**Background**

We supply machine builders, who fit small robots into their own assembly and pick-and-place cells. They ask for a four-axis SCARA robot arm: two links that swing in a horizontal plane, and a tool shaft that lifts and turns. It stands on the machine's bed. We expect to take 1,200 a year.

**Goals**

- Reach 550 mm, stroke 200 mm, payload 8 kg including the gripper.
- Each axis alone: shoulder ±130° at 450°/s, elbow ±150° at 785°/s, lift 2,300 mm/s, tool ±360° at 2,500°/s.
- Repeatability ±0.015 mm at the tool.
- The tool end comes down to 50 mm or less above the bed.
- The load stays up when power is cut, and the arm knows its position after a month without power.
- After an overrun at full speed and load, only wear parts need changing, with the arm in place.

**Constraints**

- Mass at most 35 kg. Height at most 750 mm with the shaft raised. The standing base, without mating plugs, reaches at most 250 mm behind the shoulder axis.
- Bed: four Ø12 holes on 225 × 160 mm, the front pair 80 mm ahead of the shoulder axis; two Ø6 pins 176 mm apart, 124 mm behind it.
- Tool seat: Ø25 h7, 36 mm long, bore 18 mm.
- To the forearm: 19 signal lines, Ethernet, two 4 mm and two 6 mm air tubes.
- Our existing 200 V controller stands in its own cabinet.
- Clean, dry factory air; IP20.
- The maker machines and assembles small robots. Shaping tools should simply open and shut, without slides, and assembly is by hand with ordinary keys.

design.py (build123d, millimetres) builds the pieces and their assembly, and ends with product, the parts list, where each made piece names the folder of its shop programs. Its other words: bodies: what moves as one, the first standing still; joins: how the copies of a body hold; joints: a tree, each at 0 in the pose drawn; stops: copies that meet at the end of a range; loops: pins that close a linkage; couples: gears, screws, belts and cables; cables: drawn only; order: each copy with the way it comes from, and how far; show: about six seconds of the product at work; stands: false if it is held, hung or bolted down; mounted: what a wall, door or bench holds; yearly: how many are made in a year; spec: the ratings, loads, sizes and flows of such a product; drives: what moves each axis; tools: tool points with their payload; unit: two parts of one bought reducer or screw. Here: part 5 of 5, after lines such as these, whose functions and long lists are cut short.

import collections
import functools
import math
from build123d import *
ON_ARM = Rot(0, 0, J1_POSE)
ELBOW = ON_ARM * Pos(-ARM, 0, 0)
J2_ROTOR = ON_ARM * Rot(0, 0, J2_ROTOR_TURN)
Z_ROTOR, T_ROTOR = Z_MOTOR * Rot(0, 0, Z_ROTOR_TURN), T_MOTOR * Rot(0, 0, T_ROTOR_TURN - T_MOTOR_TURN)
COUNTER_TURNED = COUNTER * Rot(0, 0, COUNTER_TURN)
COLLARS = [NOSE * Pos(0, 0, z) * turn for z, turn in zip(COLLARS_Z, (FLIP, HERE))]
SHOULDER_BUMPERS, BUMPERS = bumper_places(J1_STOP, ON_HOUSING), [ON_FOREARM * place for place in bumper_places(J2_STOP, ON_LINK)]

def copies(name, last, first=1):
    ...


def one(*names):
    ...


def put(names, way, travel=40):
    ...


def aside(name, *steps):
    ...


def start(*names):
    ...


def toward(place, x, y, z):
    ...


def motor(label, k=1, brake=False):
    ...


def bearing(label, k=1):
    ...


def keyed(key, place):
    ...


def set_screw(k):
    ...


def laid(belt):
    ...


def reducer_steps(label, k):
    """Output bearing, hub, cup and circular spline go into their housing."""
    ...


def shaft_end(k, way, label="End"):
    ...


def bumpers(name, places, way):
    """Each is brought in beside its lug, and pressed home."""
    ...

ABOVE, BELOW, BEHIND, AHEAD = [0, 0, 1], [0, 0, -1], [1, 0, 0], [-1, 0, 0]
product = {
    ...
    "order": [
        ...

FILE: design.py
        aside("elbow drive", *reducer_steps("Elbow", 2), put(["@elbow input"], BELOW), put(copies("Small screw seal", 4), BELOW), put(copies("Input carrier screw", 4), BELOW),
              {"put": ["Small key-1"], "path": [toward(ELBOW, 2, 0, 0), [0, 0, -20]]}, put(copies("Housing dowel", 7, 4), BELOW)),
        aside("idler", start("Idler plate-1"), put("Idler spacer", BELOW), put(one("Idler wheel", "Idler core"), BELOW), put("Idler screw", BELOW)),
        aside("first arm", start("First arm-1"), put(copies("Stop hole plug", 2), ABOVE), {"put": ["@idler"], "path": [toward(ON_ARM, 0, -6, 0), toward(ON_ARM, -45, 0, 0), [0, 0, -70]]},
              put(copies("Idler plate screw", 2), BELOW, 70), put(["@elbow drive"], ABOVE, 110), put(copies("Elbow housing screw", 6), ABOVE, 60), put("Port plug", toward(ON_ARM, 0, 1, 0))),
        put(["@first arm"], ABOVE, 150), put(copies("First arm screw", 8), ABOVE, 150),
        aside("head", start("Head-1"), put(motor("J2 motor"), ABOVE, 110), put(copies("J2 motor screw", 4), ABOVE, 100), keyed("Large key-2", J2_ROTOR), put("J2 motor pulley", BELOW), set_screw(1),
              *shaft_end(1, BELOW, "Pinion"), put("Eye post", ABOVE)),
        # The belt is fed in at the open shoulder, hooked on the motor's pulley as the head comes down, and kept taut by its free end at the hatch, where the elbow pulley is then slid into it.
        laid("Elbow belt"), put(["@head"], ABOVE, 110), put(copies("Head bolt", 4), ABOVE), put("Elbow pulley", BELOW, 60), *shaft_end(1, BELOW),
        put("Belt cover", BELOW, 50), put(copies("Belt cover screw", 3), BELOW),

        aside("stop dog", start("Stop dog-1"), put(copies("Stop dog dowel", 2), ABOVE), *bumpers("Bumper", BUMPERS, BELOW)),
        aside("frame", start("Forearm frame-1"), put(["@stop dog"], BELOW), put(copies("Stop dog screw", 2), ABOVE, 110), put(copies("Nut plate dowel", 2), ABOVE), put(one("Spline nut ring", "Spline nut"), BELOW, 80), put(copies("Nut ring screw", 4), BELOW),
              put("Spline pulley", ABOVE, 60), put(copies("Spline pulley screw", 6), ABOVE, 60)),
        put(["@frame"], ABOVE, 60), put(copies("Forearm screw", 8), ABOVE, 130),
        aside("countershaft", start("Countershaft housing-1"), put(bearing("Countershaft bearing"), BELOW), put("Bearing spacer", ABOVE), put(bearing("Countershaft bearing", 2), ABOVE),
              put("Countershaft", ABOVE, 60), put("Pinion shim", BELOW), keyed("Middle key-1", COUNTER_TURNED), put("Countershaft pinion", BELOW), *shaft_end(2, BELOW, "Pinion")),
        put(["@countershaft"], ABOVE, 70), laid("Second turn belt"), put(copies("Countershaft housing screw", 4), ABOVE),
        # Each motor hangs by its rear screws, left slack; they are tightened, and its front screws are driven, once its belt is taut
        aside("hand motors", start("Motor plate-1"), put(motor("Hand motor", 1, True), BELOW), put(motor("Hand motor", 2, True), BELOW), put([f"Hand motor screw-{k}" for k in (1, 4, 5, 8)], ABOVE),
              keyed("Middle key-2", Z_ROTOR), put("Z motor pulley", ABOVE), set_screw(2), keyed("Middle key-3", T_ROTOR), put("T motor pulley", ABOVE), set_screw(3)),
        put(["@hand motors"], ABOVE, 110), put(copies("Motor plate screw", 12), ABOVE), put(["Earth terminal-3"], ABOVE), put(["Earth screw-3"], ABOVE),
        put("Countershaft pulley", ABOVE), put(copies("Countershaft pulley screw", 4), ABOVE), laid("First turn belt"),
        put("Nut plate", ABOVE), put(copies("Nut plate screw", 4), ABOVE), put(one("Screw nut ring", "Screw nut"), ABOVE), put(copies("Nut ring screw", 8, 5), ABOVE),
        # Both nuts come on transfer sleeves that keep their balls in, and the shaft pushes these out while the screw nut is still free to turn
        put("Screw pulley", ABOVE, 45), put("Shaft", ABOVE, 240), laid("Lift belt"), put("Pulley flange", ABOVE, 250), put(copies("Screw pulley screw", 6), ABOVE, 50),
        put([f"Hand motor screw-{k}" for k in (2, 3, 6, 7)], ABOVE, 50),
        put("Shaft ring", ABOVE, 270), put(copies("Shaft ring screw", 3), ABOVE, 65),
        *(step for k, way in ((1, BELOW), (2, ABOVE)) for step in (put([f"Stop pad-{k}"], way, 60), put([f"Stop collar-{k}"], way, 60), put([f"Collar screw-{k}"], toward(COLLARS[k - 1], 0, -1, 0)))),
        put("Shaft retaining ring", ABOVE),
        put(copies("Guard pillar", 3) + one("Short guard pillar"), ABOVE), put("Belt guard", ABOVE), put(copies("Guard screw", 4), ABOVE),

        aside("user panel", start("User panel-1"), put(["User socket-2"], ABOVE), put(copies("Panel socket screw", 4), ABOVE), put(["Network socket-2", "Brake release button-1"], ABOVE)),
        aside("forearm cover", start("Forearm cover-1"), put(["@user panel"], ABOVE), put(copies("User panel screw", 4), BELOW, 50), put(["Duct pivot-2"], BELOW, 70), put(copies("Pivot screw", 8, 5), ABOVE),
              put(copies("Small air elbow", 2) + copies("Large air elbow", 2), BELOW), put(["User plug-2", "Network plug-2"], BELOW), put("Harness bush", ABOVE)),
        put(["@forearm cover"], ABOVE, 280), put(copies("Forearm cover screw", 6), ABOVE, 50),
        put("Harness eye", ABOVE), put(["Clip screw-2"], ABOVE),
        aside("head cover", start("Head cover-1"), put("Duct pivot", BELOW, 90), put(copies("Pivot screw", 4), ABOVE), put("Harness guide", ABOVE)),

        put(["@head cover"], ABOVE, 60), put(copies("Head cover screw", 6), ABOVE, 60),
        aside("duct", start("Duct-1"), put(copies("Duct insert", 4), ABOVE), put(bearing("Duct bearing"), BELOW), put(bearing("Duct bearing", 2), BELOW), put(copies("Duct retaining ring", 2), BELOW)),
        put(["@duct"], ABOVE), put(copies("Pivot retaining ring", 2), ABOVE), put("Duct lid", ABOVE), put(copies("Duct lid screw", 4), ABOVE),

        aside("tray", start("Tray-1"), put(copies("Board standoff", 4) + copies("Earth stud", 2), BELOW), put("Junction board", ABOVE), put(copies("Board screw", 4), ABOVE),
              put(copies("Earth terminal", 2), ABOVE), put(copies("Earth screw", 2), ABOVE), put("Clip post", ABOVE), put("Harness clip", ABOVE), put("Clip screw", ABOVE)),
        aside("rear plate", start("Rear plate-1"), put(one("Controller socket", "User socket", "Network socket"), BEHIND), put(copies("Rear socket screw", 8), BEHIND), put("Network socket nut", AHEAD),
              put(copies("Small air union", 2) + copies("Large air union", 2), BEHIND), put(copies("Air union nut", 4), AHEAD), put(one("User plug", "Network plug"), AHEAD),
              put("Socket cap", BEHIND), put(["@tray"], AHEAD), put(copies("Tray screw", 2), BEHIND)),
        {"put": ["@rear plate"], "path": [[6, 0, 0], [0, 0, 4], [110, 0, 0]]}, put(copies("Rear plate screw", 6), BEHIND), put("Bottom plate", BELOW), put(copies("Bottom plate screw", 7), BELOW),
        aside("hatch", start("Hatch-1"), put(copies("Battery board standoff", 2), BEHIND), put("Battery board", AHEAD), put(copies("Battery board screw", 2), AHEAD),
              put("Encoder battery", AHEAD), put(copies("Battery screw", 2), AHEAD)),
        {"put": ["@hatch"], "path": [[0, 0, 70], [7, 0, 0], [0, -180, 0]]}, put(copies("Hatch screw", 2), ABOVE),
    ],
    "show": [
        {"move": {"J1": 25, "J2": -20, "T": 0, "Z": 0}, "seconds": 0.7}, {"move": {"Z": -180}, "seconds": 0.6}, {"move": {"Z": -20}, "seconds": 0.5},
        {"move": {"J1": 110, "J2": -120, "T": 180}, "seconds": 1.4}, {"move": {"Z": -180}, "seconds": 0.6}, {"move": {"T": 270}, "seconds": 0.4}, {"move": {"Z": 0}, "seconds": 0.5},
        {"move": {"J1": 0, "J2": 0, "T": 0}, "seconds": 1.3},
    ],
    "stands": False,
    "mounted": ["Base-1"],
    "spec": {"grams": 31500, "volts": 200, "ip": 20},
}
